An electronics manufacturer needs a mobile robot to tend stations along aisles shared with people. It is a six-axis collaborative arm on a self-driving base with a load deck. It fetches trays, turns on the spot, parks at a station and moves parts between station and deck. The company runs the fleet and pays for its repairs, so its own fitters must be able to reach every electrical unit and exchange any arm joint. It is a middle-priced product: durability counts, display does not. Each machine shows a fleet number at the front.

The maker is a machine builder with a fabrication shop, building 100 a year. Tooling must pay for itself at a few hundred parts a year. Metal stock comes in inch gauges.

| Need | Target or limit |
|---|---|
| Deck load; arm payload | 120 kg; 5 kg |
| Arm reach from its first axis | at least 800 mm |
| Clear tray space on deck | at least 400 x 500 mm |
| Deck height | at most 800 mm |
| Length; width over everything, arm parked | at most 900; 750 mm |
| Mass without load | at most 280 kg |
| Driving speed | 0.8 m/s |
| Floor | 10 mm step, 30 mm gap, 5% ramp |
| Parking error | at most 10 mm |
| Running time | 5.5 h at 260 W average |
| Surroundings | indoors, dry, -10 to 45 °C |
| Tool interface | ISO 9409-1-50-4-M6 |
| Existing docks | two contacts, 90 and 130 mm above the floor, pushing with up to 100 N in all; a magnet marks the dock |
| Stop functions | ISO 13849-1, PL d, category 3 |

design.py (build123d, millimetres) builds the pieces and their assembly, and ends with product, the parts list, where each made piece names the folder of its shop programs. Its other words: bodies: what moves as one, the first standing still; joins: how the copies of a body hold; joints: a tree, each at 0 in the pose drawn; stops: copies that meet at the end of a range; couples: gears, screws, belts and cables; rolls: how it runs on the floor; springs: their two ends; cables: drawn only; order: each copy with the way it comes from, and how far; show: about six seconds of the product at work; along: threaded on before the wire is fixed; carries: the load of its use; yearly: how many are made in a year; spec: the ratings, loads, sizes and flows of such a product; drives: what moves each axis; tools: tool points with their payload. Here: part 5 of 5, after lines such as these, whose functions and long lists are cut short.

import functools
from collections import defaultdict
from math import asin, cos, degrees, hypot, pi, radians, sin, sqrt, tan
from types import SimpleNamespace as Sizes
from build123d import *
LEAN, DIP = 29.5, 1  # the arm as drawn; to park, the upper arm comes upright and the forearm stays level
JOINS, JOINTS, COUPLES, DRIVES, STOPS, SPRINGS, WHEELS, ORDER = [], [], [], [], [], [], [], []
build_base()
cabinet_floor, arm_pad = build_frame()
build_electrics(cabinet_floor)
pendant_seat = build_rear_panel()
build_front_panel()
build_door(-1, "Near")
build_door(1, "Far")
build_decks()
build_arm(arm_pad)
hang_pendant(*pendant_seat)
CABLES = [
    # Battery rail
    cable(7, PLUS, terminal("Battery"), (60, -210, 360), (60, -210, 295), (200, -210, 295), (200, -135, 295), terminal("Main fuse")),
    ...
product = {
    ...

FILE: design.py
    "rolls": {"along": [1, 0, 0], "wheels": WHEELS},
    # Battery rail, 51.2 V (58.4 on charge), 60 A: battery, main fuse, isolator, then contactor 1 and the bar of the charge fuses; single cores of
    #   10 mm2 as far as the 10 A control fuse, which feeds the converter and the arm's logic rail. Every thinner core lies behind a branch fuse.
    #   All rails stay under 60 V and float, so there is no earth wire.
    #   The power button switches the battery's own output on and off, so that nothing draws when it is off; the computer shuts it off at 10 %.
    # Charging, 58.4 V, behind the isolator: 20 A from the contact plate through contactor 3 and the 30 A charge fuse; cores of 6 mm2.
    #   The safety controller closes contactor 3 while the navigation computer asks for it over Ethernet and the plate's reed switch feels the
    #   dock's magnet; away from the dock the contacts are dead.
    #   8 A from the service socket under the pendant through the 10 A charge fuse; cores of 1.5 mm2. It needs no contactor and wakes a flat battery.
    #   Below 5 deg C the battery gives either charge to its heater first.
    # Drive rail, 51.2 V, 60 A: contactors 1 and 2 in series, then the terminal block's 15 A branch fuses; pairs of 2.5 mm2 to
    #   each wheel driver (10 A, 30 A peak) and to the arm controller, which holds the whole arm to 15 A, and 30 A for a second.
    # Arm bus: from the arm socket, where the whole arm unplugs, through every centre tube. It is loose PTFE cores in a braid, with a bush in each
    #   tube's mouth and a service loop under each cap. Its plugs go on in the joint's own harness, after threading.
    #   Motor rail, from the arm controller: 1.5 mm2 and XT30 plugs (15 A, 30 A peak) to J3; beyond its 6.3 A fuse 0.5 mm2 (5.5 A).
    #   Logic rail, 51.2 V behind the socket's 4 A fuse: processors, encoders and the tool's 24 V. No stop switches it off.
    #   Brake rail, 51.2 V, 1 A: from the logic rail through a relay of the safety controller.
    #   Two CAN pairs: the drives' from the arm controller, ended on the tool board; the monitors' from the safety controller, ended in J6's outgoing plug.
    #   Each joint's servo board drives its motor (three phases: 14 A, 22 A peak large; 2 A, 6 A peak small) and its brake (a pair, 0.2 A),
    #   reads the winding's thermistor and the motor's nonius ring, and keeps the joint's turn count in its memory, so that the range holds after power-off.
    #   Its second processor, the monitor, reads the output's ring and the phase currents, and reports angle, speed and torque to the safety controller.
    #   The two compare angles. The monitor or the brake rail, each alone, takes the gate drivers' supply away, and the brake closes.
    #   The tool board ends the bus. It makes 24 V, 0.6 A for the M8 socket, reads the two teach buttons and lights the ring.
    # Wheel motors: phases and brake in one cable, the encoder in another, each to its wheel driver; CAN from the navigation computer.
    # Control rail, 24 V, 10 A: the converter, to the safety controller, the navigation computer, the switch and the arm controller's logic.
    #   Safety controller: three stop buttons, the pendant's stop and enabling switch, both side scanners, both door switches, the brake key, the fan,
    #   the coils of all contactors, the arm's stop lines, monitors and brake rail, the wheel drivers' stop inputs with their 24 V for logic and brakes, the input block.
    #   Input block: two stop buttons, both safety edges, both floor scanners, start and reset, the dock's reed switch, four lamps.
    #   Navigation computer: power button, USB socket, and CAN to battery, wheel drivers and inertial sensor.
    #   Switch: navigation computer, arm and safety controllers, floor scanners, code camera, service port, and the wireless client with an aerial under each wheel cover.
    # A scanner field, an edge or an open door stops all eight drives on a ramp; they stay powered, and the monitors and wheel drivers watch them stand.
    # The wheels turn only while the monitors report the arm parked, upper arm upright and forearm level, and the arm is held there until they stand. They speed up and brake at 0.6 m/s2.
    # The floor scanners leave a triangle unwatched beside each side, which nobody reaches but through their inner field. A stop by that field, a side
    #   scanner, an edge or a door holds until reset and start are pressed; only after the outer field alone do the drives go on once it is clear.
    # Any of the six stop buttons, or a drive that moves when it should stand, opens contactors 1 and 2 and the brake rail after 1.5 s, until reset: a stop from full speed takes 1.3 s.
    # A drive that moves when it should stand is also cut off at once, by its own monitor or wheel driver.
    # With the drive rail open, the brake key frees the wheels for pushing, and key and enabling switch together free one chosen joint of the arm.
    # The fan draws in through the lower vent and blows out through its duct at the upper one: 15 l/s carry 130 W with a rise of 7 K.
    "cables": CABLES,
    "order": ORDER,
    "carries": [{"on": ["Main deck-1"], "newtons": 1180}],
    # The body is 800 x 600 x 700 over its safety edges; arm and side scanners stand out of that.
    "spec": {"grams": 254000, "mates": [["Tool flange-1", "PCD 50"]], "volts": 51.2, "watts": 260, "run_hours": 5.5, "celsius": [-10, 45]},
    "show": [{"move": {"J2": LEAN, "J3": -LEAN}, "seconds": 0.6},  # parked
             {"move": {"roll": 300}, "seconds": 1.4},
             {"move": {"J1": -90, "J2": 45, "J3": -35, "J4": -80, "J5": 20, "J6": 90}, "seconds": 1.6},
             {"move": {"J2": 62, "J3": -35, "J4": -63, "J5": 0, "J6": 360}, "seconds": 1},
             {"move": {"J1": 0, "J2": 22, "J3": -12, "J4": -80, "J5": 0, "J6": 0}, "seconds": 1.6},
             {"move": {"J2": LEAN, "J3": -LEAN, "J4": 0}, "seconds": 0.8},
             {"move": {"roll": 0}, "seconds": 1.4},
             {"move": {"J2": 0, "J3": 0}, "seconds": 0.6}],
}
